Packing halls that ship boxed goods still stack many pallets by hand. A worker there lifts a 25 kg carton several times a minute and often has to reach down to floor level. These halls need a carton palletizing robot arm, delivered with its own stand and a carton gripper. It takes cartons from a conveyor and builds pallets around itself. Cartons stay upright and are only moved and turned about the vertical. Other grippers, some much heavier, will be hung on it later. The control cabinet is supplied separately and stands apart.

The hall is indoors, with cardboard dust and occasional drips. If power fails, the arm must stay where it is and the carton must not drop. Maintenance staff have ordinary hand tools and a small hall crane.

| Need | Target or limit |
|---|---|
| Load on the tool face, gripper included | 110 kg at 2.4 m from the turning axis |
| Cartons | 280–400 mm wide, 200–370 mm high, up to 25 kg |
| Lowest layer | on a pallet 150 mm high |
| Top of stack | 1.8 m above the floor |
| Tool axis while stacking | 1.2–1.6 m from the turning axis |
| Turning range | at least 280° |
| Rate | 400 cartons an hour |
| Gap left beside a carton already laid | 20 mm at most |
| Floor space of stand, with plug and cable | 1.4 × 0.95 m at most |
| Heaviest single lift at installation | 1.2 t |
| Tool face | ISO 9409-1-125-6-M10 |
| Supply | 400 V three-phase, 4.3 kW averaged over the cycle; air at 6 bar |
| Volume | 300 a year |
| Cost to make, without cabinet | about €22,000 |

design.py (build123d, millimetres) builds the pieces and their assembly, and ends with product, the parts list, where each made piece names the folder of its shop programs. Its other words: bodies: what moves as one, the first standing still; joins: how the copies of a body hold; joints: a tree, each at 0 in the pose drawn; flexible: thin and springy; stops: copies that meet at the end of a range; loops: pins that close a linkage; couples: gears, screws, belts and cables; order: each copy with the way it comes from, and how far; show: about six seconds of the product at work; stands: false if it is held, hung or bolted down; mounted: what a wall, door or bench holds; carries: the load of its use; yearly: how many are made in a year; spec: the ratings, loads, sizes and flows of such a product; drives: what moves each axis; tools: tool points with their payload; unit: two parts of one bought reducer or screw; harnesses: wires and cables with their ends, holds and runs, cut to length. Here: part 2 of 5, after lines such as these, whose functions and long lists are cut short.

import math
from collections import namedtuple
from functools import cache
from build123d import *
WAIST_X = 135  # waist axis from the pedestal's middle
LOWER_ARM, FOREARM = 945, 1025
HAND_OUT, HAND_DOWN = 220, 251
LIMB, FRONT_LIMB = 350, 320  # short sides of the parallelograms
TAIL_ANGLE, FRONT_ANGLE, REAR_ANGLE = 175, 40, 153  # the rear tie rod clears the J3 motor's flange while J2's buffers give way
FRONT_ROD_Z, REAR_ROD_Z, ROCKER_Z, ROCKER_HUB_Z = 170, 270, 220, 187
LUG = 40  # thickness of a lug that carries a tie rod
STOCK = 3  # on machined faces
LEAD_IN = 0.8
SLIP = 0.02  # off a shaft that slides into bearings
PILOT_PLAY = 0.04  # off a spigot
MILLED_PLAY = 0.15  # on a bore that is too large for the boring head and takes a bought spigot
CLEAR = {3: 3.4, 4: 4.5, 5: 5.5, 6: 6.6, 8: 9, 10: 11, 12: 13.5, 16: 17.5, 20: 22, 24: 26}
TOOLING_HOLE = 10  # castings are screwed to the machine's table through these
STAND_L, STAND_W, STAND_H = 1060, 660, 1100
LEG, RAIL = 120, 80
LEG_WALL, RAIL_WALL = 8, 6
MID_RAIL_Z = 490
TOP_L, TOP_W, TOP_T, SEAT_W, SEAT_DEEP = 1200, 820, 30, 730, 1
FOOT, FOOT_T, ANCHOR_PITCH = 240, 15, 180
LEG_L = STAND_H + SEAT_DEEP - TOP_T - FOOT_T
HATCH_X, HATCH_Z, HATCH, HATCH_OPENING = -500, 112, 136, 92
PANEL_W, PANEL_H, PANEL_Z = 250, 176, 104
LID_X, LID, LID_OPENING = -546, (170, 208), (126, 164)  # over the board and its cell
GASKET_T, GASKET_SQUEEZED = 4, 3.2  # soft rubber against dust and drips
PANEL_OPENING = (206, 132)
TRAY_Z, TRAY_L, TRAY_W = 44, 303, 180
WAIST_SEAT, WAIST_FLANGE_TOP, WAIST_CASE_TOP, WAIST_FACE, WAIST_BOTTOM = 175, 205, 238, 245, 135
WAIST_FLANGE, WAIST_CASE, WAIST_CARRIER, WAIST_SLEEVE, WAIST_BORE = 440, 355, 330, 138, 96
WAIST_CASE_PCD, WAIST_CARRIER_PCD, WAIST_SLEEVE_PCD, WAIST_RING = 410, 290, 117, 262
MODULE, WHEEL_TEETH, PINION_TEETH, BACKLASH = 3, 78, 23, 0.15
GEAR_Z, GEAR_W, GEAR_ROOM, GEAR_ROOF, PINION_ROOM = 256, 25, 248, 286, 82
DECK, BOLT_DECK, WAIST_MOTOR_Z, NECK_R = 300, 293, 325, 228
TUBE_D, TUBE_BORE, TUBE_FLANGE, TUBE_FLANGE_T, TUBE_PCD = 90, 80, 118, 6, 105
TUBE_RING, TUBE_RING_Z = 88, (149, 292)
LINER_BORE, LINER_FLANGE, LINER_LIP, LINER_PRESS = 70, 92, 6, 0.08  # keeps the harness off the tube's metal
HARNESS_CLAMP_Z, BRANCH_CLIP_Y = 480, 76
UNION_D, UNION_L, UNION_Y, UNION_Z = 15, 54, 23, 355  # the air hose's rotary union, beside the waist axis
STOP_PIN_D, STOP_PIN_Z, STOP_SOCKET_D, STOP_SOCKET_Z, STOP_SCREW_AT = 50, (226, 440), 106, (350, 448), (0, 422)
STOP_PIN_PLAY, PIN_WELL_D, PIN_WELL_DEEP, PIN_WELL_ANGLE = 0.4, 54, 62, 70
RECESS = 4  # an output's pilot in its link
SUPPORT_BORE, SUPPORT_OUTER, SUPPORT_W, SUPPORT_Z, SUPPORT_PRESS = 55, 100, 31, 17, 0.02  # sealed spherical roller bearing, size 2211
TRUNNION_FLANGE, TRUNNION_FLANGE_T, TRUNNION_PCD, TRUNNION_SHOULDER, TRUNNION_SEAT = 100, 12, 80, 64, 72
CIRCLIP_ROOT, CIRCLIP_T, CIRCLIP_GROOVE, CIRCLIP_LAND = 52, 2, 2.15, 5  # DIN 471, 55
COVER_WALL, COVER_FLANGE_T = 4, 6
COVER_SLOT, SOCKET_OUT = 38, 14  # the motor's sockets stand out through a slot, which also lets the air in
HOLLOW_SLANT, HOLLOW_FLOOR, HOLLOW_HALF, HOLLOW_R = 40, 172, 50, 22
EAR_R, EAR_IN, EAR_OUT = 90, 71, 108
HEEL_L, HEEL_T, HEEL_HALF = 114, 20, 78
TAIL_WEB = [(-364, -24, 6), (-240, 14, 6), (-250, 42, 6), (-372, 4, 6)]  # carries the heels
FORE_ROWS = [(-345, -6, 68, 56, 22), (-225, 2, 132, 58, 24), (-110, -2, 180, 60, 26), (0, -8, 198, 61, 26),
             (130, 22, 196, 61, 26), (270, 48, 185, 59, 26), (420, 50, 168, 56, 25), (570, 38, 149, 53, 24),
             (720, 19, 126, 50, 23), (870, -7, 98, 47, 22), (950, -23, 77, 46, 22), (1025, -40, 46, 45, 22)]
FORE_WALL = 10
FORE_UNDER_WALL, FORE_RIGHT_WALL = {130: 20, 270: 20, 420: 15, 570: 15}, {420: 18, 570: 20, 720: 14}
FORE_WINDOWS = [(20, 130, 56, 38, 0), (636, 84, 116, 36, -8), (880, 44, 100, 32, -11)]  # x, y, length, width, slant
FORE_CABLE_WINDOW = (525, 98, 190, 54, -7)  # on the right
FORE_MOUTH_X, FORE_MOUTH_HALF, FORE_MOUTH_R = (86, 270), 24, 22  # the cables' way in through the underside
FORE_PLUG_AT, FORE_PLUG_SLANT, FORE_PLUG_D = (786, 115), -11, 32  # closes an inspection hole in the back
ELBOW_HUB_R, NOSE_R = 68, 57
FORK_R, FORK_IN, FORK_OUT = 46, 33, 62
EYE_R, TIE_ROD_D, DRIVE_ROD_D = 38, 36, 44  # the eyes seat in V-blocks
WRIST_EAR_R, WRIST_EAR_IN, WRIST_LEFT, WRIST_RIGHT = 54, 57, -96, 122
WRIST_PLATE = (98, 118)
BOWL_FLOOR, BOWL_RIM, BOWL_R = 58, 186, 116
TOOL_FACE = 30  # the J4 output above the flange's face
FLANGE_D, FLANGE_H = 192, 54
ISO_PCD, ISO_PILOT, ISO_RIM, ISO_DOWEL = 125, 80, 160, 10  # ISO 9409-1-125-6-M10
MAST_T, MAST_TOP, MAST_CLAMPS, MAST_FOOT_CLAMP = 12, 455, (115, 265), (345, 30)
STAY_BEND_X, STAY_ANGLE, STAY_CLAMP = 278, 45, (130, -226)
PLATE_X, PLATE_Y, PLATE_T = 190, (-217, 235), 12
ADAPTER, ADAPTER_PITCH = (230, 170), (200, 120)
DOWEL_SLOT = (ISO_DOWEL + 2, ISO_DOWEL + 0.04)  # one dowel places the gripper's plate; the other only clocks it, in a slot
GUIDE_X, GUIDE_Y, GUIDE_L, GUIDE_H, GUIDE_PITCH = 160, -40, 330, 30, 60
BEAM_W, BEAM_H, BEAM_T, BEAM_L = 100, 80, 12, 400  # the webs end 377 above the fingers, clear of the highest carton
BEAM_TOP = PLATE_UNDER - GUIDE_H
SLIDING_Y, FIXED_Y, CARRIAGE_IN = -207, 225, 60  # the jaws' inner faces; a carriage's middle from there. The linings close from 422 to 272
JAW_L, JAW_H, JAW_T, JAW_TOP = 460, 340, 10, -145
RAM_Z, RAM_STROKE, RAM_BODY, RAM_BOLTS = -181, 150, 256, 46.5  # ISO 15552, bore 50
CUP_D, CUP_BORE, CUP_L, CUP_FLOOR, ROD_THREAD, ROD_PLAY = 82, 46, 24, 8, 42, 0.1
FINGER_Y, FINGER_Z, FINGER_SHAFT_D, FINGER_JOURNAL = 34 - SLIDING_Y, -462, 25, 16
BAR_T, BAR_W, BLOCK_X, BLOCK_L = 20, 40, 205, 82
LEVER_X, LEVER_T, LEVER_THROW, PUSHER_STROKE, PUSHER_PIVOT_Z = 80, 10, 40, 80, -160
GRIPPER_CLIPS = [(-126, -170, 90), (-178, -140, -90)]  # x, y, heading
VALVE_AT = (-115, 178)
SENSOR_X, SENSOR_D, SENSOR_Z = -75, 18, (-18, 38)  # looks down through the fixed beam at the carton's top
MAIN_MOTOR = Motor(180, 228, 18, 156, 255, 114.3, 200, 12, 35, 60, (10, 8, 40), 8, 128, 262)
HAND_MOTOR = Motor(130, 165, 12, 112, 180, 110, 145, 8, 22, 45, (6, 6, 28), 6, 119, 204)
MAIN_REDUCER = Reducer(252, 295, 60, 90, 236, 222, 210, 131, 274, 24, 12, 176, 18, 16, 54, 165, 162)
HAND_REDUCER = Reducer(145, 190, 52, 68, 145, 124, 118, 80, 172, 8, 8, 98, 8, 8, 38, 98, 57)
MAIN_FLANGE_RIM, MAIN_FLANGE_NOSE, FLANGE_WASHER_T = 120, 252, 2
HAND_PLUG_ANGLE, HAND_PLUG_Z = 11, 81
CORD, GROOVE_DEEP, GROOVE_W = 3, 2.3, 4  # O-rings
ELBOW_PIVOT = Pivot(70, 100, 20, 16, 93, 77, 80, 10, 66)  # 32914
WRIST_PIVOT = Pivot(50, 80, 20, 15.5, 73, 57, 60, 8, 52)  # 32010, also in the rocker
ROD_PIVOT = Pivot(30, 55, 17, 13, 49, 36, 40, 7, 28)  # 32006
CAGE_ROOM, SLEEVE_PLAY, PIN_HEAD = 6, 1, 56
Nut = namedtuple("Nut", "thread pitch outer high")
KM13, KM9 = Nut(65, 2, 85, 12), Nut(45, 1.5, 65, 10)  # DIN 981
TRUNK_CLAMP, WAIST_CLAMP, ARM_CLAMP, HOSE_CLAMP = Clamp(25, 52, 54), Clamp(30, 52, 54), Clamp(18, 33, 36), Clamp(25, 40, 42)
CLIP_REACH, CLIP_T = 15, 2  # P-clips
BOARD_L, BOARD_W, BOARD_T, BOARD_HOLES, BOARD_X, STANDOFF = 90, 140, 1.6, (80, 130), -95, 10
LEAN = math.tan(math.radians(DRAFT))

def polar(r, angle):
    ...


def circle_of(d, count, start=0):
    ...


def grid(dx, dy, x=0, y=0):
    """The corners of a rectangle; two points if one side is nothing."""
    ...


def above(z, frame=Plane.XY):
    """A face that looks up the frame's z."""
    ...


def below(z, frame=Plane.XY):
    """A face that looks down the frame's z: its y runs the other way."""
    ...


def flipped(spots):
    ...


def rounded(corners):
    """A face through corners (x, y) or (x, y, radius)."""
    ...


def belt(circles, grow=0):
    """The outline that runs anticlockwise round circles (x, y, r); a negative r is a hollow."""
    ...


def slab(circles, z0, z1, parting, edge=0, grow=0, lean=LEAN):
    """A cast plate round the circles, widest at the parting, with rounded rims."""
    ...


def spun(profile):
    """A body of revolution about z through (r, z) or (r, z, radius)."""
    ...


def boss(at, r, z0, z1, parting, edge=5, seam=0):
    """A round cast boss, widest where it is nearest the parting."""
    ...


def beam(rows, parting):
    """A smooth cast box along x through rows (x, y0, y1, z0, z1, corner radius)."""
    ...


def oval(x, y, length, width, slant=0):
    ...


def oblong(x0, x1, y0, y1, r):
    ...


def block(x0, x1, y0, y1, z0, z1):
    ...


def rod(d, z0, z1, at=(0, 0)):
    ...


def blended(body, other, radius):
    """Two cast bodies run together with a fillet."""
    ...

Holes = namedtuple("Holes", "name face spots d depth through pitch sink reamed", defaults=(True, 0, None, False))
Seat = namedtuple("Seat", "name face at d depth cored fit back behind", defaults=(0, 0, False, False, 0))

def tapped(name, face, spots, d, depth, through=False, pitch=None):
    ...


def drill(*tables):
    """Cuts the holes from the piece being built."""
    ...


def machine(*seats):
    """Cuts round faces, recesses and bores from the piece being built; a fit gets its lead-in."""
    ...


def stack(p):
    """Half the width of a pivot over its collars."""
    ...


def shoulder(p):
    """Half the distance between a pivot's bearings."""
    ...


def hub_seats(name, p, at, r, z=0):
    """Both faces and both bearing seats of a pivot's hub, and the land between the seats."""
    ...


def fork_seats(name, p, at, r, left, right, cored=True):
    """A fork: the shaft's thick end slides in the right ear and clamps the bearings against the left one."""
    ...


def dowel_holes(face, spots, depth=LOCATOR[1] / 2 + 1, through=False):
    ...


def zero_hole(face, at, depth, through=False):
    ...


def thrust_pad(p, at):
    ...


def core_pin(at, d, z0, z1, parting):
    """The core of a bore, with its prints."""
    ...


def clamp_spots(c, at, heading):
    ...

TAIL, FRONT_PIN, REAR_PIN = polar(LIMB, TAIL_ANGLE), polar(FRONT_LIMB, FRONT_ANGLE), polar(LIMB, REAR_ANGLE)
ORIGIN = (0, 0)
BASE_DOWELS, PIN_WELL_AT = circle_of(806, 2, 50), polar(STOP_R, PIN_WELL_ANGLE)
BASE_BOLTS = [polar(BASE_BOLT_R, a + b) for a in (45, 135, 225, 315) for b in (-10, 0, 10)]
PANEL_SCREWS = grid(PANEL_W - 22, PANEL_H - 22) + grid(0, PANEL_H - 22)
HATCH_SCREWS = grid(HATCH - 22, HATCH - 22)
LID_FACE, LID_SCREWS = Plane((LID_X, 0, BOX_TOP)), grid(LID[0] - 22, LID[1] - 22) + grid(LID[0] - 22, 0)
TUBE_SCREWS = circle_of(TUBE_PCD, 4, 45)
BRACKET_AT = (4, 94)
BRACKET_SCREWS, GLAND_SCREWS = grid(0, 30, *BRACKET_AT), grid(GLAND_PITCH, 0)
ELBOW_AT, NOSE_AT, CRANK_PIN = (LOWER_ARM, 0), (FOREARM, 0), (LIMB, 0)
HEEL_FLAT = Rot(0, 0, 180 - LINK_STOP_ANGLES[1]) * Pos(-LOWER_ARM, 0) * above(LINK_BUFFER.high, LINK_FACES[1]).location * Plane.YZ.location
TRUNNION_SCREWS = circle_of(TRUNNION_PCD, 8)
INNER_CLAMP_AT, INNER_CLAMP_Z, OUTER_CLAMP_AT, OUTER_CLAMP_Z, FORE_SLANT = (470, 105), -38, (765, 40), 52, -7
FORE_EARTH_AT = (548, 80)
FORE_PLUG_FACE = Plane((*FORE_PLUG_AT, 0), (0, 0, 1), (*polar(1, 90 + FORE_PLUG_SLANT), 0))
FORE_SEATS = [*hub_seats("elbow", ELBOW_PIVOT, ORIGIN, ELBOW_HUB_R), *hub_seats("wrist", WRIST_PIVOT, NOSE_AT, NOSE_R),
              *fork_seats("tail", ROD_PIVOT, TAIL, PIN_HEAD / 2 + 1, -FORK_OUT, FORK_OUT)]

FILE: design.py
FORE_JIG = [*[Holes("tooling holes", face, spots([(-110, 100), (330, 115), (735, 70)]), TOOLING_HOLE, 30) for face, spots in ((above(62), list), (below(-62), flipped))],
            tapped("inner clamp and earth stud", above(INNER_CLAMP_Z), [*clamp_spots(ARM_CLAMP, INNER_CLAMP_AT, FORE_SLANT), FORE_EARTH_AT], 6, 11),
            tapped("outer clamp", above(OUTER_CLAMP_Z), clamp_spots(ARM_CLAMP, OUTER_CLAMP_AT, 2 * FORE_SLANT), 6, 12),
            Holes("inspection hole", FORE_PLUG_FACE, [ORIGIN], FORE_PLUG_D, FORE_WALL + STOCK)]


@cache
def forearm_skin():
    with BuildPart() as skin:
        add(beam([(x, y0, y1, -w, w, r) for x, y0, y1, w, r in FORE_ROWS], 0))
        add(boss(ORIGIN, ELBOW_HUB_R, -ELBOW_PIVOT.half - STOCK, ELBOW_PIVOT.half + STOCK, 0, 5, 270))
        add(boss(NOSE_AT, NOSE_R, -WRIST_PIVOT.half - STOCK, WRIST_PIVOT.half + STOCK, 0))
        add(boss(TAIL, FORK_R, -FORK_OUT - STOCK, FORK_OUT + STOCK, 0, 5, 180))
        add(slab(TAIL_WEB, -FORK_OUT + 3, FORK_OUT - 3, 0, 2))
        add(HEEL_FLAT * slab(oblong(-HEEL_L, HEEL_L / 2 + 22, -50, 3, 16), -HEEL_HALF, HEEL_HALF, 0, lean=-LEAN), mode=Mode.SUBTRACT)
        add(HEEL_FLAT * slab(oblong(-HEEL_L / 2, HEEL_L / 2, 0, HEEL_T, 4), -HEEL_HALF, HEEL_HALF, 0, 2, 1, 0.02))
        add(boss(OUTER_CLAMP_AT, 26, 24, OUTER_CLAMP_Z, 0, 2))
    return skin.part


@cache
def forearm_room():
    t = FORE_WALL
    with BuildPart() as room:
        add(beam([(x, y0 + FORE_UNDER_WALL.get(x, t), y1 - t, t - w, w - FORE_RIGHT_WALL.get(x, t), r - 8) for x, y0, y1, w, r in FORE_ROWS], 0))
        add(block(-170, 945, -100, 250, -80, 80), mode=Mode.INTERSECT)
        add(rod(2 * ELBOW_HUB_R - 6, -70, 70), mode=Mode.SUBTRACT)
        add([boss(at, r, -60, INNER_CLAMP_Z, -60, 2) for at, r in ((INNER_CLAMP_AT, 30), (FORE_EARTH_AT, 12))], mode=Mode.SUBTRACT)
        add([slab(oval(*window), -90, -20, -20, grow=1) for window in FORE_WINDOWS])
        add([slab(oval(*window), 20, 90, 20, grow=1) for window in (FORE_WINDOWS[0], FORE_CABLE_WINDOW)])
        add(slab(oblong(*FORE_MOUTH_X, -40, 96, 24), -FORE_MOUTH_HALF, FORE_MOUTH_HALF, 0, FORE_MOUTH_R))  # cable mouth
        add(slab([(-420, -40, 20), (-200, -40, 20), (-312, 130, 20), (-420, 130, 20)], -FORK_IN, FORK_IN, 0, 3))  # tail fork
        add(thrust_pad(ROD_PIVOT, TAIL), mode=Mode.SUBTRACT)
        add(core_pin(TAIL, ROD_PIVOT.bore - 4, -FORK_OUT, FORK_OUT, 0))
        add([core_pin(at, p.outer - 12, -p.half, p.half, 0) for at, p in ((ORIGIN, ELBOW_PIVOT), (NOSE_AT, WRIST_PIVOT))])
    return room.part


def make_forearm():
    with BuildPart() as arm:
        add(forearm_skin())
        add(forearm_room(), mode=Mode.SUBTRACT)
        machine(*FORE_SEATS)
        drill(*FORE_JIG)
    return arm.part


ROCKER_SEATS = [*hub_seats("hub", WRIST_PIVOT, ORIGIN, NOSE_R, ROCKER_HUB_Z),
                *[seat for at in (FRONT_PIN, REAR_PIN) for seat in (
                    Seat("lug face", above(ROCKER_Z + LUG / 2), at, 78), Seat("lug face", below(ROCKER_Z - LUG / 2), flipped([at])[0], 78),
                    Seat("pin bore", above(ROCKER_Z + LUG / 2), at, ROD_PIVOT.bore, LUG + STOCK + 1, 0, True))]]
ROCKER_JIG = [Holes("tooling holes", above(ROCKER_Z + 15), [polar(LIMB / 2, FRONT_ANGLE - 4), polar(LIMB / 2, REAR_ANGLE + 4), (-30, 186)], TOOLING_HOLE, 30)]


@cache
def rocker_skin():
    z = ROCKER_Z
    with BuildPart() as frame:
        add(slab([(0, 0, 48), (*FRONT_PIN, 28), (*REAR_PIN, 28)], z - 15, z + 15, z))
        add(slab([(-5, 62, 36), (145, 160, 14), (-194, 133, 14)], z - 16, z + 16, z, lean=-LEAN), mode=Mode.SUBTRACT)
        fillet(frame.edges().group_by(Axis.Z)[0] + frame.edges().group_by(Axis.Z)[-1], 7)
    skin = blended(frame.part, boss(ORIGIN, NOSE_R, ROCKER_HUB_Z - WRIST_PIVOT.half - STOCK, ROCKER_HUB_Z + WRIST_PIVOT.half + STOCK, z, 3, 270), 3)
    for at in (FRONT_PIN, REAR_PIN):
        skin = blended(skin, boss(at, 37, z - LUG / 2 - STOCK, z + LUG / 2 + STOCK, z, 4, 90), 3)
    return skin


def rocker_room():
    return core_pin(ORIGIN, WRIST_PIVOT.outer - 12, ROCKER_HUB_Z - WRIST_PIVOT.half, ROCKER_HUB_Z + WRIST_PIVOT.half, ROCKER_Z)


def make_rocker():
    with BuildPart() as rocker:
        add(rocker_skin())
        add(rocker_room(), mode=Mode.SUBTRACT)
        machine(*ROCKER_SEATS)
        drill(*ROCKER_JIG)
    return rocker.part


def link_seats(length):
    return [seat for x in (0, length) for seat in hub_seats("eye", ROD_PIVOT, (x, 0), EYE_R)]


def link_skin(length, d):
    half = ROD_PIVOT.half + STOCK
    with BuildPart() as skin:
        add(Plane.YZ * spun([(0, 20), (25, 20), (25, 70, 100), (d / 2, 130, 100), (d / 2, length - 130, 100), (25, length - 70, 100), (25, length - 20), (0, length - 20)]))
        add([boss((x, 0), EYE_R, -half, half, 0, 5, 90) for x in (0, length)])
    return skin.part


def link_rooms(length):
    return [core_pin((x, 0), ROD_PIVOT.outer - 12, -ROD_PIVOT.half, ROD_PIVOT.half, 0) for x in (0, length)]


def link(length, d):
    with BuildPart() as part:
        add(link_skin(length, d))
        add(link_rooms(length), mode=Mode.SUBTRACT)
        machine(*link_seats(length))
    return part.part


def make_drive_rod():
    return link(LOWER_ARM, DRIVE_ROD_D)


def make_rear_tie_rod():
    return link(LOWER_ARM, TIE_ROD_D)


def make_front_tie_rod():
    return link(FOREARM, TIE_ROD_D)


# ---------------------------------------------------------------- wrist housing and motor covers

HAND = Plane((HAND_OUT, -HAND_DOWN, 0), (1, 0, 0), (0, 1, 0))
HAND_SEAT = TOOL_FACE + HAND_REDUCER.seat
HAND_PLUG_FACE = Plane((*polar(HAND_REDUCER.flange / 2, HAND_PLUG_ANGLE), HAND_PLUG_Z), (0, 0, 1), (*polar(1, HAND_PLUG_ANGLE), 0))
HAND_ZERO, HAND_ZERO_Z = Plane.YZ.rotated((0, 0, 180)), (40, 72)  # the gauge has a pin for the flange and one for the bowl
WRIST_ARM = [(0, 0, 48), (165, -128, 52), (190, -98, 28)]
WRIST_WEB = [(0, 0, 42), (175, -122, 44), (285, -95, 36), (*FRONT_PIN, 38), (20, 235, -175)]
WRIST_WINDOW = [(190, -15, 28), (250, -15, 28), (228, 56, 26)]
WRIST_CLAMP_AT, WRIST_CLAMP_SLANT = (108, -62), -30
STAY_AT = (HAND_OUT, -128)
MAST_SCREWS = [(284, 102), (278, 138)]
WRIST_SEATS = [Seat("reducer flange seat", above(136, HAND), ORIGIN, HAND_REDUCER.flange + 2, 136 - HAND_SEAT, HAND_REDUCER.body - 8),
               Seat("reducer pilot", above(HAND_SEAT, HAND), ORIGIN, HAND_REDUCER.body + MILLED_PLAY, HAND_SEAT - BOWL_FLOOR - 4, HAND_REDUCER.body - 8, True),
               *fork_seats("pivot", WRIST_PIVOT, ORIGIN, WRIST_EAR_R, WRIST_LEFT, WRIST_RIGHT),
               Seat("stay pad", above(WRIST_RIGHT), STAY_AT, 60),
               Seat("lug face", above(FRONT_ROD_Z - stack(ROD_PIVOT)), FRONT_PIN, 72),
               Seat("pin bore", above(FRONT_ROD_Z - stack(ROD_PIVOT)), FRONT_PIN, ROD_PIVOT.bore, LUG + STOCK + 1, 0, True),
               Seat("pin head seat", below(FRONT_ROD_Z - stack(ROD_PIVOT) - LUG), flipped([FRONT_PIN])[0], 60)]
WRIST_HOLES = [tapped("reducer screws", below(BOWL_FLOOR, HAND), circle_of(HAND_REDUCER.pcd, HAND_REDUCER.bolts, 22.5), 8, HAND_SEAT - BOWL_FLOOR, True),
               Holes("way to the grease plug", above(13, Plane(above(TOOL_FACE, HAND).location * HAND_PLUG_FACE.location)), [ORIGIN], 14, 13),
               zero_hole(Plane(HAND.location * above(106, HAND_ZERO).location), (0, HAND_ZERO_Z[1]), 12),
               tapped("stay screws", above(WRIST_RIGHT), grid(30, 0, *STAY_AT), 8, 14),
               tapped("mast screws", above(WRIST_PLATE[1]), MAST_SCREWS, 8, 20, True),
               tapped("cable clamp", above(WRIST_RIGHT), clamp_spots(ARM_CLAMP, WRIST_CLAMP_AT, WRIST_CLAMP_SLANT), 6, 12)]
WRIST_TOOLING = [(95, 35), (140, -12), (250, 135)]  # clear of the web's strut and its hollow edge
WRIST_JIG = [Holes("tooling holes", above(WRIST_PLATE[1]), WRIST_TOOLING, 6, 20),
             *[Holes("tooling holes", face, grid(0, 148, 88 - HAND_OUT), TOOLING_HOLE, 77) for face in (above(HAND_DOWN + 8, HAND), below(HAND_DOWN - 144, HAND))]]


def wrist_bowl():
    return HAND * spun([(0, BOWL_FLOOR - 3), (105, BOWL_FLOOR + 1, 8), (108, 115, 150), (BOWL_R, 160, 60), (BOWL_R, BOWL_RIM, 6), (0, BOWL_RIM + 5)])


@cache
def wrist_skin():
    e, lug = WRIST_EAR_IN, FRONT_ROD_Z - stack(ROD_PIVOT)
    with BuildPart() as skin:
        add(slab(WRIST_WEB, *WRIST_PLATE, 106))
        add(slab(WRIST_WINDOW, WRIST_PLATE[0] - 1, WRIST_PLATE[1] + 1, 106, lean=-LEAN), mode=Mode.SUBTRACT)
        fillet(skin.edges().group_by(Axis.Z)[0] + skin.edges().group_by(Axis.Z)[-1], 5)
        add([slab(WRIST_ARM, WRIST_LEFT + 4, -e - 1, -e - 11, 8), slab(WRIST_ARM, e + 1, 112, 102, 8)])
        add([boss(ORIGIN, WRIST_EAR_R, WRIST_LEFT - STOCK, -e, -e - 11, 5, 135), boss(ORIGIN, WRIST_EAR_R, e, WRIST_RIGHT + STOCK, 106, 5, 135)])
        add([boss(FRONT_PIN, 32, 108, lug + STOCK, 0, 2), boss(STAY_AT, 26, 108, WRIST_RIGHT + STOCK, 0, 2), boss(WRIST_CLAMP_AT, 30, 108, WRIST_RIGHT, 0, 2)])
        add([wrist_bowl(), thrust_pad(WRIST_PIVOT, ORIGIN)])
        add(slab(oblong(HAND_OUT - 36, HAND_OUT + 36, -140, -76, 8), -BOWL_R - 1, -92, -92, 2))  # takes the rating plate, and rests on the mill's table
    return skin.part


def wrist_room():
    g = HAND_REDUCER
    return [HAND * spun([(0, 15), (g.body / 2 + 3, 19), (g.body / 2 + 3, BOWL_FLOOR + 4), (g.body / 2 - 4, BOWL_FLOOR + 7), (g.body / 2 - 4, HAND_SEAT + STOCK),
                         (g.flange / 2 - 2, HAND_SEAT + STOCK), (g.flange / 2 - 2, 130), (97, 136), (97, BOWL_RIM + 30), (0, BOWL_RIM + 35)]),
            core_pin(ORIGIN, WRIST_PIVOT.bore - 2, WRIST_LEFT, WRIST_RIGHT, 0)]


def make_wrist_housing():
    with BuildPart() as wrist:
        add(wrist_skin())
        add(wrist_room(), mode=Mode.SUBTRACT)
        machine(*WRIST_SEATS)
        drill(*WRIST_HOLES, *WRIST_JIG)
    return wrist.part


def motor_sockets(m):
    """Mouths of the power and feedback sockets, on the motor's -y side."""
    return [(0, -m.square / 2 - SOCKET_OUT, z) for z in (48 if m is MAIN_MOTOR else 112, m.length - 16)]


def cover_flange(m):
    return (MAIN_FLANGE_NOSE if m is MAIN_MOTOR else HAND_REDUCER.flange) - 2


def cover_screws(m):
    return circle_of(cover_flange(m) - 20, 4)[:3]


def cover_outline(m):
    h = m.square / 2 + 2
    return oblong(-h, h, -h, h, round(m.square / 6))


def cover_hollow(grow=0):
    section = oblong(-HOLLOW_HALF, HOLLOW_HALF, HOLLOW_FLOOR, HOLLOW_FLOOR + 2 * HOLLOW_HALF, HOLLOW_R)
    return Rot(0, -HOLLOW_SLANT, 0) * (Plane.YZ * slab(section, 0, HOLLOW_FLOOR, 0, grow=grow, lean=0))


def cover_skin(m):
    shell = slab(cover_outline(m), -20, m.cover, -20, 14, COVER_WALL + 0.5, 0.025).split(Plane.XY)
    skin = blended(boss(ORIGIN, cover_flange(m) / 2, -2, COVER_FLANGE_T, -2, 0), shell, 2)
    return skin - cover_hollow() if m is HAND_MOTOR else skin


def cover_room(m):
    slot = slab(oblong(-COVER_SLOT / 2, COVER_SLOT / 2, -cover_flange(m) / 2 - 20, 0, 12), -40, m.length - 2, -2, 4, lean=0.025)
    room = slab(cover_outline(m), -50, m.cover - COVER_WALL, -2, 10, lean=0.025) + slot
    return room - cover_hollow(COVER_WALL) if m is HAND_MOTOR else room


def cover_holes(m):
    return [Holes("screws", below(0), flipped(cover_screws(m)), CLEAR[6], COVER_FLANGE_T)]


def cover_jig(m):
    """Warm air leaves through the end, and through the top of a cover that lies on its side."""
    top = Holes("air outlets", Plane.ZX.offset(m.square / 2 + 7), [(60 + 24 * k, x) for k in range(7) for x in (-36, -12, 12, 36)], 16, 14)
    vents, turn = (grid(m.square / 2, m.square / 2), 0) if m is MAIN_MOTOR else (grid(48, 60, 8), 30)  # the wrist's keep off the hollow
    return [Holes("vents", above(m.cover), vents, 6, COVER_WALL),
            Holes("air outlets", above(m.cover), [(15 * k, 0.34 * m.square) for k in range(-1, 2)] + circle_of(40, 6, turn), 10, COVER_WALL),
            *([top] if m is MAIN_MOTOR else [])]


def motor_cover(m):
    with BuildPart() as cover:
        add(cover_skin(m))
        add(cover_room(m), mode=Mode.SUBTRACT)
        split(bisect_by=Plane.XY)
        drill(*cover_holes(m), *cover_jig(m))
    return cover.part


def make_shoulder_motor_cover():
    return motor_cover(MAIN_MOTOR)


def make_wrist_motor_cover():
    return motor_cover(HAND_MOTOR)


# ---------------------------------------------------------------- turned pieces
# A profile runs anticlockwise through (diameter, z) or (diameter, z, chamfer).

def profile(*corners):
    points, out = [Vector(c[0] / 2, c[1]) for c in corners], []
    for k, (p, c) in enumerate(zip(points, corners)):
        out += [p + (q - p).normalized() * c[2] for q in (points[k - 1], points[(k + 1) % len(points)])] if len(c) > 2 else [p]
    return [(round(p.X, 4), round(p.Y, 4)) for p in out]


def turned(outline, *holes):
    with BuildPart() as part:
        with BuildSketch(Plane.XZ):
            Polygon(*outline, align=None)
        revolve(axis=Axis.Z)
        if holes:
            drill(*holes)
    return part.part


def ring_profile(bore, outer, length, edge=0.5):
    return profile((bore, 0, edge), (outer, 0, edge), (outer, length, edge), (bore, length, edge))


def collar_profile(p):
    return ring_profile(p.bore, p.collar, p.seal + 3)


def sleeve_profile(p, stock=0):
    """The ends are ground to set the bearings' preload; a long sleeve's belly lies in the land until the shaft comes."""
    bore, length, edge, belly = p.bore + 0.2, 2 * shoulder(p), 0.3 + stock, p.land - SLEEVE_PLAY
    middle = [(p.spacer, CAGE_ROOM), (belly, CAGE_ROOM, 1), (belly, length - CAGE_ROOM, 1), (p.spacer, length - CAGE_ROOM)] if length > 2 * CAGE_ROOM else []
    return profile((bore, -stock, edge), (p.spacer, -stock, edge), *middle, (p.spacer, length + stock, edge), (bore, length + stock, edge))


def nut_end(nut, seat, d):
    """A shaft's lower end: thread and relief for a nut that bears at z = seat, and a cone that leads the rings onto the journal."""
    end, root, step = seat - nut.high - 3, nut.thread - 1.5 * nut.pitch, seat + 1 + 2.5 * nut.pitch
    return [(0, end), (nut.thread, end, nut.pitch), (nut.thread, seat + 1), (root, seat + 1), (root, step), (d, step, round(d - nut.thread) / 2)]


# A pin's ISO 7040 nut is tightened to 200 N m, 50 kN, on a DIN 7349 washer, which bridges the bore and covers the thread's relief.
PIN_NUT, PIN_WASHER, PIN_WASHER_T, PIN_RELIEF_OUT, PIN_HEAD_T = Nut(20, 2.5, 30, 26), (21, 44), 8, 6, 7
ROCKER_NUT_Z = ROCKER_HUB_Z + stack(WRIST_PIVOT)
ELBOW_SHAFT = profile(*nut_end(KM13, -EAR_OUT, ELBOW_PIVOT.bore - SLIP), (ELBOW_PIVOT.bore - SLIP, stack(ELBOW_PIVOT)),
                      (ELBOW_PIVOT.collar - SLIP, stack(ELBOW_PIVOT), LEAD_IN), (ELBOW_PIVOT.collar - SLIP, ROCKER_HUB_Z - stack(WRIST_PIVOT), LEAD_IN),
                      (WRIST_PIVOT.bore - SLIP, ROCKER_HUB_Z - stack(WRIST_PIVOT)),
                      *[(d, -z, *edge) for d, z, *edge in reversed(nut_end(KM9, -ROCKER_NUT_Z, WRIST_PIVOT.bore - SLIP))])
ELBOW_SHAFT_HOLES = [tapped("cap screw", face, [ORIGIN], 8, 16) for face in (below(ELBOW_SHAFT[0][1]), above(ELBOW_SHAFT[-1][1]))]


def fork_pin_profile(p, nut, left, right, head):
    return profile(*nut_end(nut, left, p.bore - SLIP), (p.bore - SLIP, stack(p)), (p.collar - SLIP, stack(p), LEAD_IN),
                   (p.collar - SLIP, right + 1), (head, right + 1), (head, right + 1 + PIN_HEAD_T, 2), (0, right + 1 + PIN_HEAD_T))


WRIST_SHAFT = fork_pin_profile(WRIST_PIVOT, KM9, WRIST_LEFT, WRIST_RIGHT, 78)
WRIST_SHAFT_HOLES = [tapped("cap screw", below(WRIST_SHAFT[0][1]), [ORIGIN], 8, 16)]
FORK_PIN = fork_pin_profile(ROD_PIVOT, PIN_NUT, -FORK_OUT - PIN_RELIEF_OUT, FORK_OUT, PIN_HEAD)
TIE_GRIP = LUG + 2 * stack(ROD_PIVOT)
TIE_PIN = profile(*nut_end(PIN_NUT, -TIE_GRIP - PIN_RELIEF_OUT, ROD_PIVOT.bore - SLIP), (ROD_PIVOT.bore - SLIP, 0), (PIN_HEAD, 0), (PIN_HEAD, PIN_HEAD_T, 2), (0, PIN_HEAD_T))


def spanner_holes(outline):
    """A pin spanner holds the shaft's end while the nut is tightened."""
    return [Holes("spanner holes", above(outline[-1][1]), grid(26, 0), 6, 4, False)]


STOP_PIN = profile((0, STOP_PIN_Z[0]), (STOP_PIN_D - STOP_PIN_PLAY, STOP_PIN_Z[0], 2), (STOP_PIN_D - STOP_PIN_PLAY, STOP_PIN_Z[1], 1), (0, STOP_PIN_Z[1]))
STOP_PIN_HOLES = [tapped("retaining screw", Plane.YZ.offset(STOP_PIN_D / 2), [STOP_SCREW_AT], 8, 20)]
TUBE_OUTER, TUBE_ROOT, TUBE_TOP = TUBE_D - PILOT_PLAY, TUBE_D - 2 * GROOVE_DEEP, DECK + TUBE_FLANGE_T
CABLE_TUBE = profile((TUBE_BORE, WAIST_BOTTOM + 2, 2), (TUBE_OUTER, WAIST_BOTTOM + 2, 1),
                     *[(d, z + s * GROOVE_W / 2) for z in TUBE_RING_Z for d, s in ((TUBE_OUTER, -1), (TUBE_ROOT, -1), (TUBE_ROOT, 1), (TUBE_OUTER, 1))],
                     (TUBE_OUTER, DECK), (TUBE_FLANGE, DECK), (TUBE_FLANGE, TUBE_TOP, 0.5), (TUBE_BORE, TUBE_TOP, 3))
CABLE_TUBE_HOLES = [Holes("screws", above(TUBE_TOP), TUBE_SCREWS, CLEAR[6], TUBE_FLANGE_T)]
LINER_OUTER, LINER_END = TUBE_BORE + LINER_PRESS, WAIST_BOTTOM - LINER_LIP
TUBE_LINER = profile((LINER_BORE, LINER_END + 12), (LINER_BORE + 3, LINER_END + 2), (LINER_BORE + 6, LINER_END), (LINER_OUTER, LINER_END, 1), (LINER_OUTER, TUBE_TOP), (LINER_FLANGE, TUBE_TOP),
                     (LINER_FLANGE, TUBE_TOP + LINER_LIP, 1), (LINER_BORE + 10, TUBE_TOP + LINER_LIP), (LINER_BORE + 4, TUBE_TOP + LINER_LIP - 3), (LINER_BORE, TUBE_TOP - LINER_LIP))
TRUNNION_SCREW_Z, TRUNNION_D, TRUNNION_END = TRUNNION_SEAT - TRUNNION_FLANGE_T, SUPPORT_BORE + SUPPORT_PRESS, SUPPORT_Z - CIRCLIP_T - CIRCLIP_LAND
TRUNNION = profile((0, TRUNNION_END), (TRUNNION_D, TRUNNION_END, LEAD_IN), (TRUNNION_D, SUPPORT_Z - CIRCLIP_GROOVE), (CIRCLIP_ROOT, SUPPORT_Z - CIRCLIP_GROOVE), (CIRCLIP_ROOT, SUPPORT_Z),
                   (TRUNNION_D, SUPPORT_Z), (TRUNNION_D, SUPPORT_Z + SUPPORT_W, 1), (TRUNNION_SHOULDER, SUPPORT_Z + SUPPORT_W), (TRUNNION_SHOULDER, TRUNNION_SCREW_Z, 1),
                   (TRUNNION_FLANGE - SLIP, TRUNNION_SCREW_Z, 0.5), (TRUNNION_FLANGE - SLIP, TRUNNION_SEAT, LEAD_IN), (0, TRUNNION_SEAT))
TRUNNION_HOLES = [Holes("screws", above(TRUNNION_SEAT), TRUNNION_SCREWS, CLEAR[8], TRUNNION_FLANGE_T)]
SPIGOT_L = 7


def flange_profile(g, m, outside):
    return profile((g.spigot, g.back, LEAD_IN), (g.flange, g.back, LEAD_IN), *outside, (m.pilot, g.motor_face, LEAD_IN), (m.pilot, g.length + 4),
                   (g.tail + 6, g.length + 4), (g.tail + 6, g.back + SPIGOT_L), (g.spigot, g.back + SPIGOT_L))


def case_bolts(g):
    return circle_of(g.pcd, g.bolts, 180 / g.bolts)


MAIN_FLANGE = flange_profile(MAIN_REDUCER, MAIN_MOTOR, [(MAIN_REDUCER.flange, MAIN_FLANGE_RIM, 1), (MAIN_FLANGE_NOSE, MAIN_FLANGE_RIM), (MAIN_FLANGE_NOSE, MAIN_REDUCER.motor_face, 1)])
FLANGE_PLUG_FACES = [Plane((0, s * MAIN_FLANGE_NOSE / 2, 128), (1, 0, 0), (0, s, 0)) for s in (-1, 1)]
MAIN_FLANGE_HOLES = [Holes("reducer screws", above(MAIN_FLANGE_RIM), case_bolts(MAIN_REDUCER), CLEAR[12], MAIN_FLANGE_RIM - MAIN_REDUCER.back),
                     tapped("motor screws", above(MAIN_REDUCER.motor_face), circle_of(MAIN_MOTOR.pcd, 4, 45), 12, 20),
                     tapped("cover screws", above(MAIN_REDUCER.motor_face), cover_screws(MAIN_MOTOR), 6, 12),
                     *[tapped("grease plug", face, [ORIGIN], 10, 19, True, 1) for face in FLANGE_PLUG_FACES]]
HAND_FLANGE = flange_profile(HAND_REDUCER, HAND_MOTOR, [(HAND_REDUCER.flange, HAND_REDUCER.motor_face, 0.5)])
HAND_FLANGE_HOLES = [Holes("reducer screws", above(HAND_REDUCER.motor_face), case_bolts(HAND_REDUCER), CLEAR[8], HAND_REDUCER.motor_face - HAND_REDUCER.back, sink=(14, 9)),
                     tapped("motor screws", above(HAND_REDUCER.motor_face), circle_of(HAND_MOTOR.pcd, 4, 45), 8, 16),
                     tapped("cover screws", above(HAND_REDUCER.motor_face), cover_screws(HAND_MOTOR), 6, 12)]
HAND_GREASE_HOLES = [tapped("grease plug", HAND_PLUG_FACE, [ORIGIN], 10, 10, pitch=1), Holes("grease way", HAND_PLUG_FACE, [ORIGIN], 5, 34)]
TOOL_FLANGE = profile((0, 6), (ISO_PILOT, 6), (ISO_PILOT, 0, LEAD_IN), (ISO_RIM, 0, LEAD_IN), (ISO_RIM, 8), (FLANGE_D, 14), (FLANGE_D, FLANGE_H, 1), (164, FLANGE_H, 1),
                      (164, TOOL_FACE + RECESS), (HAND_REDUCER.carrier, TOOL_FACE + RECESS, LEAD_IN), (HAND_REDUCER.carrier, TOOL_FACE), (0, TOOL_FACE))
TOOL_SCREWS, DOWEL_AT = circle_of(ISO_PCD, 6, 30), (ISO_PCD / 2, 0)
TOOL_FLANGE_HOLES = [tapped("carrier screws", above(TOOL_FACE), circle_of(HAND_REDUCER.out_pcd, HAND_REDUCER.out_bolts, 15), 8, 16),
                     tapped("tool screws", below(0), TOOL_SCREWS, 10, 21), Holes("dowel", below(0), [DOWEL_AT], ISO_DOWEL, 12, False, reamed=True),
                     zero_hole(above(FLANGE_D / 2, HAND_ZERO), (0, HAND_ZERO_Z[0]), 8),
                     tapped("drain plug", below(6), [ORIGIN], 20, TOOL_FACE - 6, True, 1.5)]


PINION_WASHER_T = 5
PINION_WASHER = profile((CLEAR[8], 0), (44, 0, 0.5), (44, PINION_WASHER_T, 0.5), (CLEAR[8], PINION_WASHER_T))


def make_elbow_collar():
    return turned(collar_profile(ELBOW_PIVOT))


def make_wrist_collar():
    return turned(collar_profile(WRIST_PIVOT))


def make_rod_collar():
    return turned(collar_profile(ROD_PIVOT))


def make_elbow_sleeve():
    return turned(sleeve_profile(ELBOW_PIVOT))


def make_wrist_sleeve():
    return turned(sleeve_profile(WRIST_PIVOT))


def make_rod_sleeve():
    return turned(sleeve_profile(ROD_PIVOT))


def make_elbow_shaft():
    return turned(ELBOW_SHAFT, *ELBOW_SHAFT_HOLES, *spanner_holes(ELBOW_SHAFT))

def make_wrist_shaft():
    return turned(WRIST_SHAFT, *WRIST_SHAFT_HOLES, *spanner_holes(WRIST_SHAFT))


def make_fork_pin():
    return turned(FORK_PIN, *spanner_holes(FORK_PIN))


def make_tie_rod_pin():
    return turned(TIE_PIN, *spanner_holes(TIE_PIN))


CAP_T = 6


def cap_profile(nut):
    """Covers a shaft's nut; z = 0 lies on the shaft's end."""
    rim = -nut.high - 1.5
    return profile((CLEAR[8], 0), (nut.outer + 5, 0), (nut.outer + 5, rim), (nut.outer + 25, rim, 0.5), (nut.outer + 25, CAP_T, 4), (CLEAR[8], CAP_T))


def make_elbow_cap():
    return turned(cap_profile(KM13))


def make_pivot_cap():
    return turned(cap_profile(KM9))


def make_stop_pin():
    return turned(STOP_PIN, *STOP_PIN_HOLES)


def make_cable_tube():
    return turned(CABLE_TUBE, *CABLE_TUBE_HOLES)


def make_tube_liner():
    return turned(TUBE_LINER)


def make_trunnion():
    return turned(TRUNNION, *TRUNNION_HOLES)


def make_shoulder_motor_flange():
    return turned(MAIN_FLANGE, *MAIN_FLANGE_HOLES)


def make_wrist_motor_flange():
    return turned(HAND_FLANGE, *HAND_FLANGE_HOLES, *HAND_GREASE_HOLES)


def make_tool_flange():
    return turned(TOOL_FLANGE, *TOOL_FLANGE_HOLES)


def make_pinion_washer():
    return turned(PINION_WASHER)


# Waist gears; the pinion is drawn from its motor's face.
WHEEL_BORE, WHEEL_HUB_Z, MOTOR_SHOULDER = 102, WAIST_FACE + 2, -8
WHEEL_RECESS, WHEEL_WEB_Z = 196, GEAR_Z + 13
WHEEL_BLANK = profile((WHEEL_BORE, WHEEL_HUB_Z, LEAD_IN), (WAIST_SLEEVE, WHEEL_HUB_Z), (WAIST_SLEEVE, GEAR_Z), (MODULE * (WHEEL_TEETH + 2), GEAR_Z),
                      (MODULE * (WHEEL_TEETH + 2), GEAR_Z + GEAR_W), (WHEEL_RECESS, GEAR_Z + GEAR_W), (WHEEL_RECESS, WHEEL_WEB_Z), (WHEEL_BORE, WHEEL_WEB_Z))
WHEEL_HOLES = [Holes("screws", above(WHEEL_WEB_Z), circle_of(WAIST_SLEEVE_PCD, 6), CLEAR[6], WHEEL_WEB_Z - WHEEL_HUB_Z)]
PINION_END, PINION_HUB = GEAR_Z - 1 - WAIST_MOTOR_Z, 56
PINION_TOP, PINION_RECESS = PINION_END + GEAR_W + 2, -MAIN_MOTOR.stub - 0.5
PINION_BLANK = profile((45, PINION_END), (MODULE * (PINION_TEETH + 2), PINION_END), (MODULE * (PINION_TEETH + 2), PINION_TOP), (PINION_HUB, PINION_TOP), (PINION_HUB, MOTOR_SHOULDER),
                       (MAIN_MOTOR.shaft, MOTOR_SHOULDER, LEAD_IN), (MAIN_MOTOR.shaft, PINION_RECESS), (45, PINION_RECESS))


def gear_outline(teeth):
    """A hobbed 20 degree involute gear that has a tooth on +x."""
    pitch, pressure = MODULE * teeth / 2, math.radians(20)
    base, tip, deep = pitch * math.cos(pressure), pitch + MODULE, 1.25 * MODULE
    half = (math.pi * MODULE / 2 + BACKLASH) / 2
    rolls = [deep / math.tan(pressure) * k / 4 for k in range(5)]
    root = [(math.hypot(pitch - deep, u), (half - deep * math.tan(pressure) - u) / pitch + math.atan2(u, pitch - deep)) for u in rolls]
    radii = [root[-1][0] + (tip - root[-1][0]) * (k / 5) ** 1.5 for k in range(1, 6)]
    flank = [root[-1]] + [(r, half / pitch - math.tan(pressure) + pressure + math.tan(math.acos(base / r)) - math.acos(base / r)) for r in radii]
    sides = [[Vector(polar(r, 180 / teeth + s * math.degrees(a))) for r, a in curve] for s in (-1, 1) for curve in (root, flank)]
    corner = sides[1][-1]
    tooth = [*map(Edge.make_spline, sides), Edge.make_line(sides[0][0], sides[2][0]), Edge.make_three_point_arc((corner.X, -corner.Y), (tip, 0), corner)]
    return Face(Wire([edge.rotate(Axis.Z, 360 * k / teeth) for k in range(teeth) for edge in tooth]))


def keyway_top(m):
    return m.shaft / 2 + (3.3 if m is MAIN_MOTOR else 2.8)  # DIN 6885


def make_centre_gear():
    with BuildPart() as gear:
        extrude(Pos(0, 0, GEAR_Z) * gear_outline(WHEEL_TEETH), GEAR_W, (0, 0, 1))
        add(rod(WAIST_SLEEVE, WHEEL_HUB_Z, GEAR_Z))
        machine(Seat("bore", below(WHEEL_HUB_Z), ORIGIN, WHEEL_BORE, 2 * GEAR_W, fit=True),
                Seat("recess", above(GEAR_Z + GEAR_W), ORIGIN, WHEEL_RECESS, GEAR_Z + GEAR_W - WHEEL_WEB_Z))
        drill(*WHEEL_HOLES)
    return gear.part


def make_pinion():
    with BuildPart() as gear:
        extrude(Pos(0, 0, PINION_END) * gear_outline(PINION_TEETH), PINION_TOP - PINION_END, (0, 0, 1))
        add(rod(PINION_HUB, PINION_TOP, MOTOR_SHOULDER))
        machine(Seat("bore", above(MOTOR_SHOULDER), ORIGIN, MAIN_MOTOR.shaft, -PINION_END, fit=True), Seat("recess", below(PINION_END), ORIGIN, 45, PINION_RECESS - PINION_END))
        add(block(0, keyway_top(MAIN_MOTOR), -MAIN_MOTOR.key[0] / 2, MAIN_MOTOR.key[0] / 2, PINION_END, 0), mode=Mode.SUBTRACT)
    return gear.part


# ---------------------------------------------------------------- pedestal

LEG_SPOTS = grid(STAND_L - LEG, STAND_W - LEG)
FLOOR_CLAMP_FACE = Plane((-STAND_L / 2, (LEG - STAND_W) / 2, 0), (0, 0, 1), (-1, 0, 0))
FLOOR_CLAMPS = (300, 760)
EARTH_STUD_Z, EARTH_CLIP_X = 900, -330
TOP_HOLES = [tapped("base bolts", above(TOP_T), [(WAIST_X + x, y) for x, y in BASE_BOLTS], 24, TOP_T, True)]
TOP_DOWELS = [dowel_holes(above(TOP_T - SEAT_DEEP), [(WAIST_X + x, y) for x, y in BASE_DOWELS])]
TOP_JIG = [Holes("tooling holes", above(TOP_T), grid(1000, TOP_W - 40) + grid(340, TOP_W - 40), TOOLING_HOLE, TOP_T)]
# All four legs are drilled alike: an earth stud in one face, cable clamps in the next, and vents for the welds at the rails' heights in a third.
LEG_HOLES = [tapped("earth stud", Plane.XZ.offset(LEG / 2), [(0, EARTH_STUD_Z - FOOT_T)], 8, LEG_WALL, True),
             tapped("cable clamps", Plane((-LEG / 2, 0, -FOOT_T), (0, 0, 1), (-1, 0, 0)), [s for z in FLOOR_CLAMPS for s in clamp_spots(HOSE_CLAMP, (z, 0), 0)], 6, LEG_WALL, True),
             Holes("vents", Plane.YZ.offset(LEG / 2), [(0, MID_RAIL_Z - FOOT_T), (0, LEG_L - RAIL / 2)], 16, LEG_WALL)]
LONG_RAIL_HOLES = [tapped("clip screw and vent", Plane.XZ.offset(RAIL / 2), [(0, STAND_L / 2 - LEG + EARTH_CLIP_X)], 6, RAIL_WALL, True)]
SHORT_RAIL_HOLES = [Holes("vent", Plane.XZ.offset(RAIL / 2), [(0, 60)], 5, RAIL_WALL)]


def box_tube(side, wall, length, holes):
    with BuildPart() as tube:
        with BuildSketch():
            RectangleRounded(side, side, 2 * wall)
            RectangleRounded(side - 2 * wall, side - 2 * wall, wall, mode=Mode.SUBTRACT)
        extrude(amount=length)
        drill(*holes)
    return tube.part


def make_leg():
    return box_tube(LEG, LEG_WALL, LEG_L, LEG_HOLES)


def make_long_rail():
    return box_tube(RAIL, RAIL_WALL, STAND_L - 2 * LEG, LONG_RAIL_HOLES)


def make_short_rail():
    return box_tube(RAIL, RAIL_WALL, STAND_W - 2 * LEG, SHORT_RAIL_HOLES)


def pierced(outline, *holes):
    """A flat blank: an outline less round holes (diameter, spots) and other faces."""
    with BuildSketch() as flat:
        add(outline)
        for hole in holes:
            if isinstance(hole, Face):
                add(hole, mode=Mode.SUBTRACT)
            else:
                with Locations(*hole[1]):
                    Circle(hole[0] / 2, mode=Mode.SUBTRACT)
    return flat.face()


def panel(length, width, r, x=0, y=0):
    return Face(belt(oblong(x - length / 2, x + length / 2, y - width / 2, y + width / 2, r)))


def plate(flat, t, *holes):
    with BuildPart() as part:
        extrude(flat, t, (0, 0, 1))
        if holes:
            drill(*holes)
    return part.part


def top_plate_flat():
    return panel(TOP_L, TOP_W, 20)


def make_top_plate():
    with BuildPart() as top:
        extrude(top_plate_flat(), TOP_T, (0, 0, 1))
        with Locations((0, 0, TOP_T)):
            Box(TOP_L, SEAT_W, 2 * SEAT_DEEP, mode=Mode.SUBTRACT)
        drill(*TOP_HOLES, *TOP_DOWELS, *TOP_JIG)
    return top.part


def foot_plate_flat():
    return pierced(panel(FOOT, FOOT, 15), (CLEAR[20], grid(ANCHOR_PITCH, ANCHOR_PITCH) + [ORIGIN]))


def make_foot_plate():
    return plate(foot_plate_flat(), FOOT_T)


# ---------------------------------------------------------------- sheet pieces

SHEET_T, BEND_R, BEND_K = 6, 7, 0.43
SOCKET_Y, POWER_X, AIR_X, TOOL_X, FEEDBACK_X = 26, 50, -18, -46, -82  # the hood's cable leaves over the plate's edge
POWER_SCREWS, TRAY_SCREW_Z = grid(83, 32, POWER_X, SOCKET_Y), 80  # size 10 heavy-duty housing
TRAY_SCREWS = grid(140, 0, 0, TRAY_SCREW_Z - PANEL_Z)
PLATE_EARTH_SPOTS = [(x, 55) for x in (-92, -48, -4, 60)]  # one stud for each earth wire
PANEL_HOLES = [tapped("power socket", above(SHEET_T), POWER_SCREWS, 4, SHEET_T, True),
               tapped("earth studs", above(SHEET_T), PLATE_EARTH_SPOTS, 6, SHEET_T, True),
               tapped("air and tool sockets", above(SHEET_T), [(AIR_X, SOCKET_Y), (TOOL_X, SOCKET_Y)], 16, SHEET_T, True, 1.5),
               tapped("feedback socket", above(SHEET_T), [(FEEDBACK_X, SOCKET_Y)], 25, SHEET_T, True, 1.5)]


def allowance(angle):
    return math.radians(angle) * (BEND_R + BEND_K * SHEET_T)


def bent(flat, angle, *holes):
    """A blank folded up along y; the bend starts at x = 0."""
    gap, hinge = allowance(angle), Axis((0, 0, SHEET_T + BEND_R), (0, -1, 0))
    sheet = Solid.extrude(flat, (0, 0, SHEET_T))
    still = sheet & block(-900, 0, -900, 900, -1, 9)
    flange = (Pos(-gap, 0) * (sheet & block(gap, 900, -900, 900, -1, 9))).rotate(hinge, angle)
    with BuildPart() as part:
        add([still, flange])
        revolve(still.faces().sort_by(Axis.X)[-1], hinge, angle)
        drill(*holes)
    return part.part


def flange_face(angle):
    """The outer face of a folded flange, with x running on from the end of the bend."""
    return Plane(Pos(0, 0, SHEET_T + BEND_R) * Rot(0, -angle, 0) * Pos(0, 0, -SHEET_T - BEND_R) * Rot(180, 0, 0))


def connector_plate_flat():
    return pierced(panel(PANEL_W, PANEL_H, 10), panel(66, 36, 3, POWER_X, SOCKET_Y), (CLEAR[6], PANEL_SCREWS + TRAY_SCREWS))


def make_connector_plate():
    return plate(connector_plate_flat(), SHEET_T, *PANEL_HOLES)


def plate_gasket_flat():
    return pierced(panel(PANEL_W, PANEL_H, 10), panel(*PANEL_OPENING, 10), (CLEAR[6], PANEL_SCREWS))


def make_plate_gasket():
    return plate(plate_gasket_flat(), GASKET_T)


def hatch_flat():
    return pierced(panel(HATCH, HATCH, 10), (CLEAR[6], HATCH_SCREWS))


def make_hatch():
    return plate(hatch_flat(), SHEET_T)


def hatch_gasket_flat():
    return pierced(hatch_flat(), panel(HATCH_OPENING, HATCH_OPENING, 10))


def make_hatch_gasket():
    return plate(hatch_gasket_flat(), GASKET_T)


def lid_flat():
    return pierced(panel(*LID, 10), (CLEAR[6], LID_SCREWS))


def make_lid():
    return plate(lid_flat(), SHEET_T)


def lid_gasket_flat():
    return pierced(lid_flat(), panel(*LID_OPENING, 10))


def make_lid_gasket():
    return plate(lid_gasket_flat(), GASKET_T)


OUTER_BEND = SHEET_T + BEND_R
TRAY_CLAMP_AT = (20 - TRAY_L, 0)
STANDOFF_SPOTS = grid(*BOARD_HOLES, BOARD_X)
TRAY_HOLES = [tapped("plate screws", flange_face(90), grid(0, 140, TRAY_SCREW_Z - TRAY_Z - OUTER_BEND), 6, SHEET_T, True),
              tapped("cable clamp", above(SHEET_T), clamp_spots(TRUNK_CLAMP, TRAY_CLAMP_AT, 0), 6, SHEET_T, True),
              tapped("standoffs", above(SHEET_T), STANDOFF_SPOTS, 3, SHEET_T, True)]


def tray_flat():
    end = allowance(90) + 36
    return rounded([(-TRAY_L, -40, 8), (-150, -TRAY_W / 2, 20), (end, -TRAY_W / 2, 8), (end, TRAY_W / 2, 8), (-150, TRAY_W / 2, 20), (-TRAY_L, 40, 8)])


def make_tray():
    return bent(tray_flat(), 90, *TRAY_HOLES)


BRACKET_BEND_X, BRACKET_CLAMP_AT = BEND_R - WAIST_CLAMP.high / 2, (HARNESS_CLAMP_Z - DECK - OUTER_BEND, 0)
BRANCH_CLIPS = [(BRACKET_CLAMP_AT[0], side * BRANCH_CLIP_Y) for side in (-1, 1)]  # they lead the shoulder motors' cables under the stop ears
UNION_CLIP = (UNION_Z - DECK - OUTER_BEND, -UNION_Y - CLIP_REACH)
BRACKET_HOLES = [tapped("cable clamp and clips", flange_face(90), clamp_spots(WAIST_CLAMP, BRACKET_CLAMP_AT, 0) + flipped([*BRANCH_CLIPS, UNION_CLIP]), 6, SHEET_T, True)]


def harness_bracket_flat():
    """Stands beside the cable tube, and holds the clamp on the axis with its screws to the front; a tab carries the rotary union."""
    top, (near, far) = allowance(90) + BRACKET_CLAMP_AT[0] + 15, (s * 26 - BRACKET_AT[1] for s in (1, -1))
    tip, tab = BRANCH_CLIP_Y + CLIP_REACH + 8, allowance(90) + UNION_CLIP[0]
    outline = rounded([(-38, far, 8), (top, far, 8), (top, tip, 8), (top - 34, tip, 8), (top - 34, -24, 15), (top - 90, near, 40),
                       (tab + 11, near, 6), (tab + 11, 4 - UNION_Y, 8), (tab - 11, 4 - UNION_Y, 8), (tab - 11, near, 6), (-38, near, 8)])
    return pierced(outline, (CLEAR[6], [(BRACKET_BEND_X - x, -y) for x, y in BRACKET_SCREWS]))


def make_harness_bracket():
    return bent(harness_bracket_flat(), 90, *BRACKET_HOLES)


MAST_CLAMP_SPOTS = [MAST_FOOT_CLAMP, *[(x, MAST_TOP) for x in MAST_CLAMPS]]
MAST_HOLES = [tapped("hose clamps", above(MAST_T), [s for at in MAST_CLAMP_SPOTS for s in clamp_spots(HOSE_CLAMP, at, 90)], 6, MAST_T, True)]


def hose_mast_flat():
    (x, y), top, back = MAST_FOOT_CLAMP, MAST_TOP + 18, MAST_CLAMPS[0] - 32
    return pierced(rounded([(x - 32, y - 18, 6), (x + 32, y - 18, 6), (x + 32, y + 18, 15), (326, 140, 40), (326, 260, 60), (MAST_CLAMPS[1] + 32, top, 8), (back, top, 8), (back, top - 36, 8),
                            (MAST_CLAMPS[1], top - 36, 15), (290, 250, 60), (290, 170, 10), (262, 152, 8), (262, 85, 8), (x - 32, 75, 10)]), (CLEAR[8], MAST_SCREWS))


def make_hose_mast():
    return plate(hose_mast_flat(), MAST_T, *MAST_HOLES)


SWIVEL_BOSS_Z = -36
STAY_SCREWS = grid(30, 0, *STAY_AT) + grid(30, 0, HAND_OUT, SWIVEL_BOSS_Z - HAND_DOWN)
STAY_HOLES = [tapped("hose clamp", flange_face(STAY_ANGLE), clamp_spots(HOSE_CLAMP, (STAY_CLAMP[0], -STAY_CLAMP[1]), 90), 6, SHEET_T, True)]


def hose_stay_flat():
    """Holds the feed-through's ring still, and the hose's lower end."""
    x, y, end = HAND_OUT - STAY_BEND_X, STAY_CLAMP[1], allowance(STAY_ANGLE) + STAY_CLAMP[0] + 32
    top, bottom = STAY_AT[1] + 15, SWIVEL_BOSS_Z - HAND_DOWN - 15
    return pierced(rounded([(x - 30, bottom, 8), (x + 30, bottom, 8), (x + 30, y - 25, 8), (end, y - 25, 6), (end, y + 25, 6), (x + 30, y + 25, 8), (x + 30, top, 8), (x - 30, top, 8)]),
                   (CLEAR[8], [(u - STAY_BEND_X, v) for u, v in STAY_SCREWS]))


def make_hose_stay():
    return bent(hose_stay_flat(), STAY_ANGLE, *STAY_HOLES)


# ---------------------------------------------------------------- gripper

CARRIAGE_HOLES = (32, 50)  # size 20, long
RAIL_STATIONS = [GUIDE_PITCH * (k - 2.5) for k in range(6)]
GUIDE_SCREWS = [(x, GUIDE_Y + y) for x in (-GUIDE_X, GUIDE_X) for y in RAIL_STATIONS]
BEAM_SCREWS = [spot for x in (-GUIDE_X, GUIDE_X) for spot in grid(*CARRIAGE_HOLES, x, CARRIAGE_IN)]
HANGER_X, HANGER_L = LEVER_X + LEVER_T / 2 - BAR_W / 2, FINGER_Y + LEVER_THROW + SLIDING_Y - JAW_T + 14
HANGER_SCREWS, VALVE_SCREWS = grid(22, 0, -HANGER_X, PUSHER_PIVOT_Z), grid(60, 90, *VALVE_AT)
ADAPTER_SCREWS, ADAPTER_DOWELS = grid(*ADAPTER_PITCH), grid(ADAPTER_PITCH[0], 0)
ADAPTER_HOLES = [Holes("screws", above(PLATE_T), TOOL_SCREWS, CLEAR[10], PLATE_T), tapped("gripper screws", above(PLATE_T), ADAPTER_SCREWS, 10, PLATE_T, True),
                 Holes("dowels", above(PLATE_T), [DOWEL_AT, *ADAPTER_DOWELS], ISO_DOWEL, PLATE_T, reamed=True)]
GRIPPER_HOLES = [tapped("clips", above(PLATE_T), [clip[:2] for clip in GRIPPER_CLIPS], 6, PLATE_T, True),
                 tapped("rails, fixed beam and valves", above(PLATE_T), GUIDE_SCREWS + [(x, FIXED_Y - y) for x, y in BEAM_SCREWS] + VALVE_SCREWS, 5, PLATE_T, True),
                 Holes("adapter screws", above(PLATE_T), ADAPTER_SCREWS, CLEAR[10], PLATE_T), Holes("dowel", above(PLATE_T), ADAPTER_DOWELS[:1], ISO_DOWEL, PLATE_T, reamed=True)]


def tool_adapter_flat():
    """Stays on the robot with the feed-through; the whole gripper comes off it by four screws, which stand clear of its cylinder."""
    return pierced(panel(*ADAPTER, 20), (ISO_PILOT + 0.4, [ORIGIN]))


def make_tool_adapter():
    return plate(tool_adapter_flat(), PLATE_T, *ADAPTER_HOLES)


def gripper_plate_flat():
    return pierced(Face(belt(oblong(-PLATE_X, PLATE_X, *PLATE_Y, 12))), panel(200, 60, 20, 0, -155), panel(160, 70, 20, 35, 170), (ISO_PCD + 22, [ORIGIN]))


def make_gripper_plate():
    with BuildPart() as part:
        add(plate(gripper_plate_flat(), PLATE_T, *GRIPPER_HOLES))
        with BuildSketch(), Locations(ADAPTER_DOWELS[1]):
            SlotOverall(*DOWEL_SLOT)
        extrude(amount=PLATE_T, mode=Mode.SUBTRACT)
    return part.part


RAM_SCREWS = grid(RAM_BOLTS, RAM_BOLTS, 0, RAM_Z)
JAW_SCREWS = grid(340, 0, 0, -201) + grid(240, 0, 0, -201)
BEAM_SECTION = [(0, 0), (0, -BEAM_H), (BEAM_T, -BEAM_H), (BEAM_T, -BEAM_T), (BEAM_W, -BEAM_T), (BEAM_W, 0)]
BEAM_WEB = Plane((0, 0, -BEAM_TOP), (1, 0, 0), (0, -1, 0))
BEAM_HOLES = [Holes("carriage screws", above(0), BEAM_SCREWS, CLEAR[5], BEAM_T), tapped("jaw screws", BEAM_WEB, JAW_SCREWS, 8, BEAM_T, True)]
SLIDING_BEAM_HOLES = [*BEAM_HOLES, tapped("jaw screws", BEAM_WEB, RAM_SCREWS, 8, BEAM_T, True), Holes("piston rod", BEAM_WEB, [(0, RAM_Z)], CUP_BORE, BEAM_T),
                      Holes("hanger screws", BEAM_WEB, HANGER_SCREWS, CLEAR[6], BEAM_T)]
FIXED_BEAM_HOLES = [*BEAM_HOLES, Holes("cylinder screws", BEAM_WEB, RAM_SCREWS, CLEAR[8], BEAM_T), Holes("cylinder collar", BEAM_WEB, [(0, RAM_Z)], 40, BEAM_T),
                    tapped("carton sensor", above(0), [(SENSOR_X, CARRIAGE_IN)], SENSOR_D, BEAM_T, True, 1)]


def jaw_beam(holes):
    with BuildPart() as angle:
        with BuildSketch(Plane.YZ):
            Polygon(*BEAM_SECTION, align=None)
        extrude(amount=BEAM_L / 2, both=True)
        drill(*holes)
    return angle.part


def make_sliding_beam():
    return jaw_beam(SLIDING_BEAM_HOLES)


def make_fixed_beam():
    return jaw_beam(FIXED_BEAM_HOLES)


BLOCK_SCREW_RISE = (30, 50)
BLOCK_SCREWS = [(x, FINGER_Z + rise) for x in (-BLOCK_X, BLOCK_X) for rise in BLOCK_SCREW_RISE]
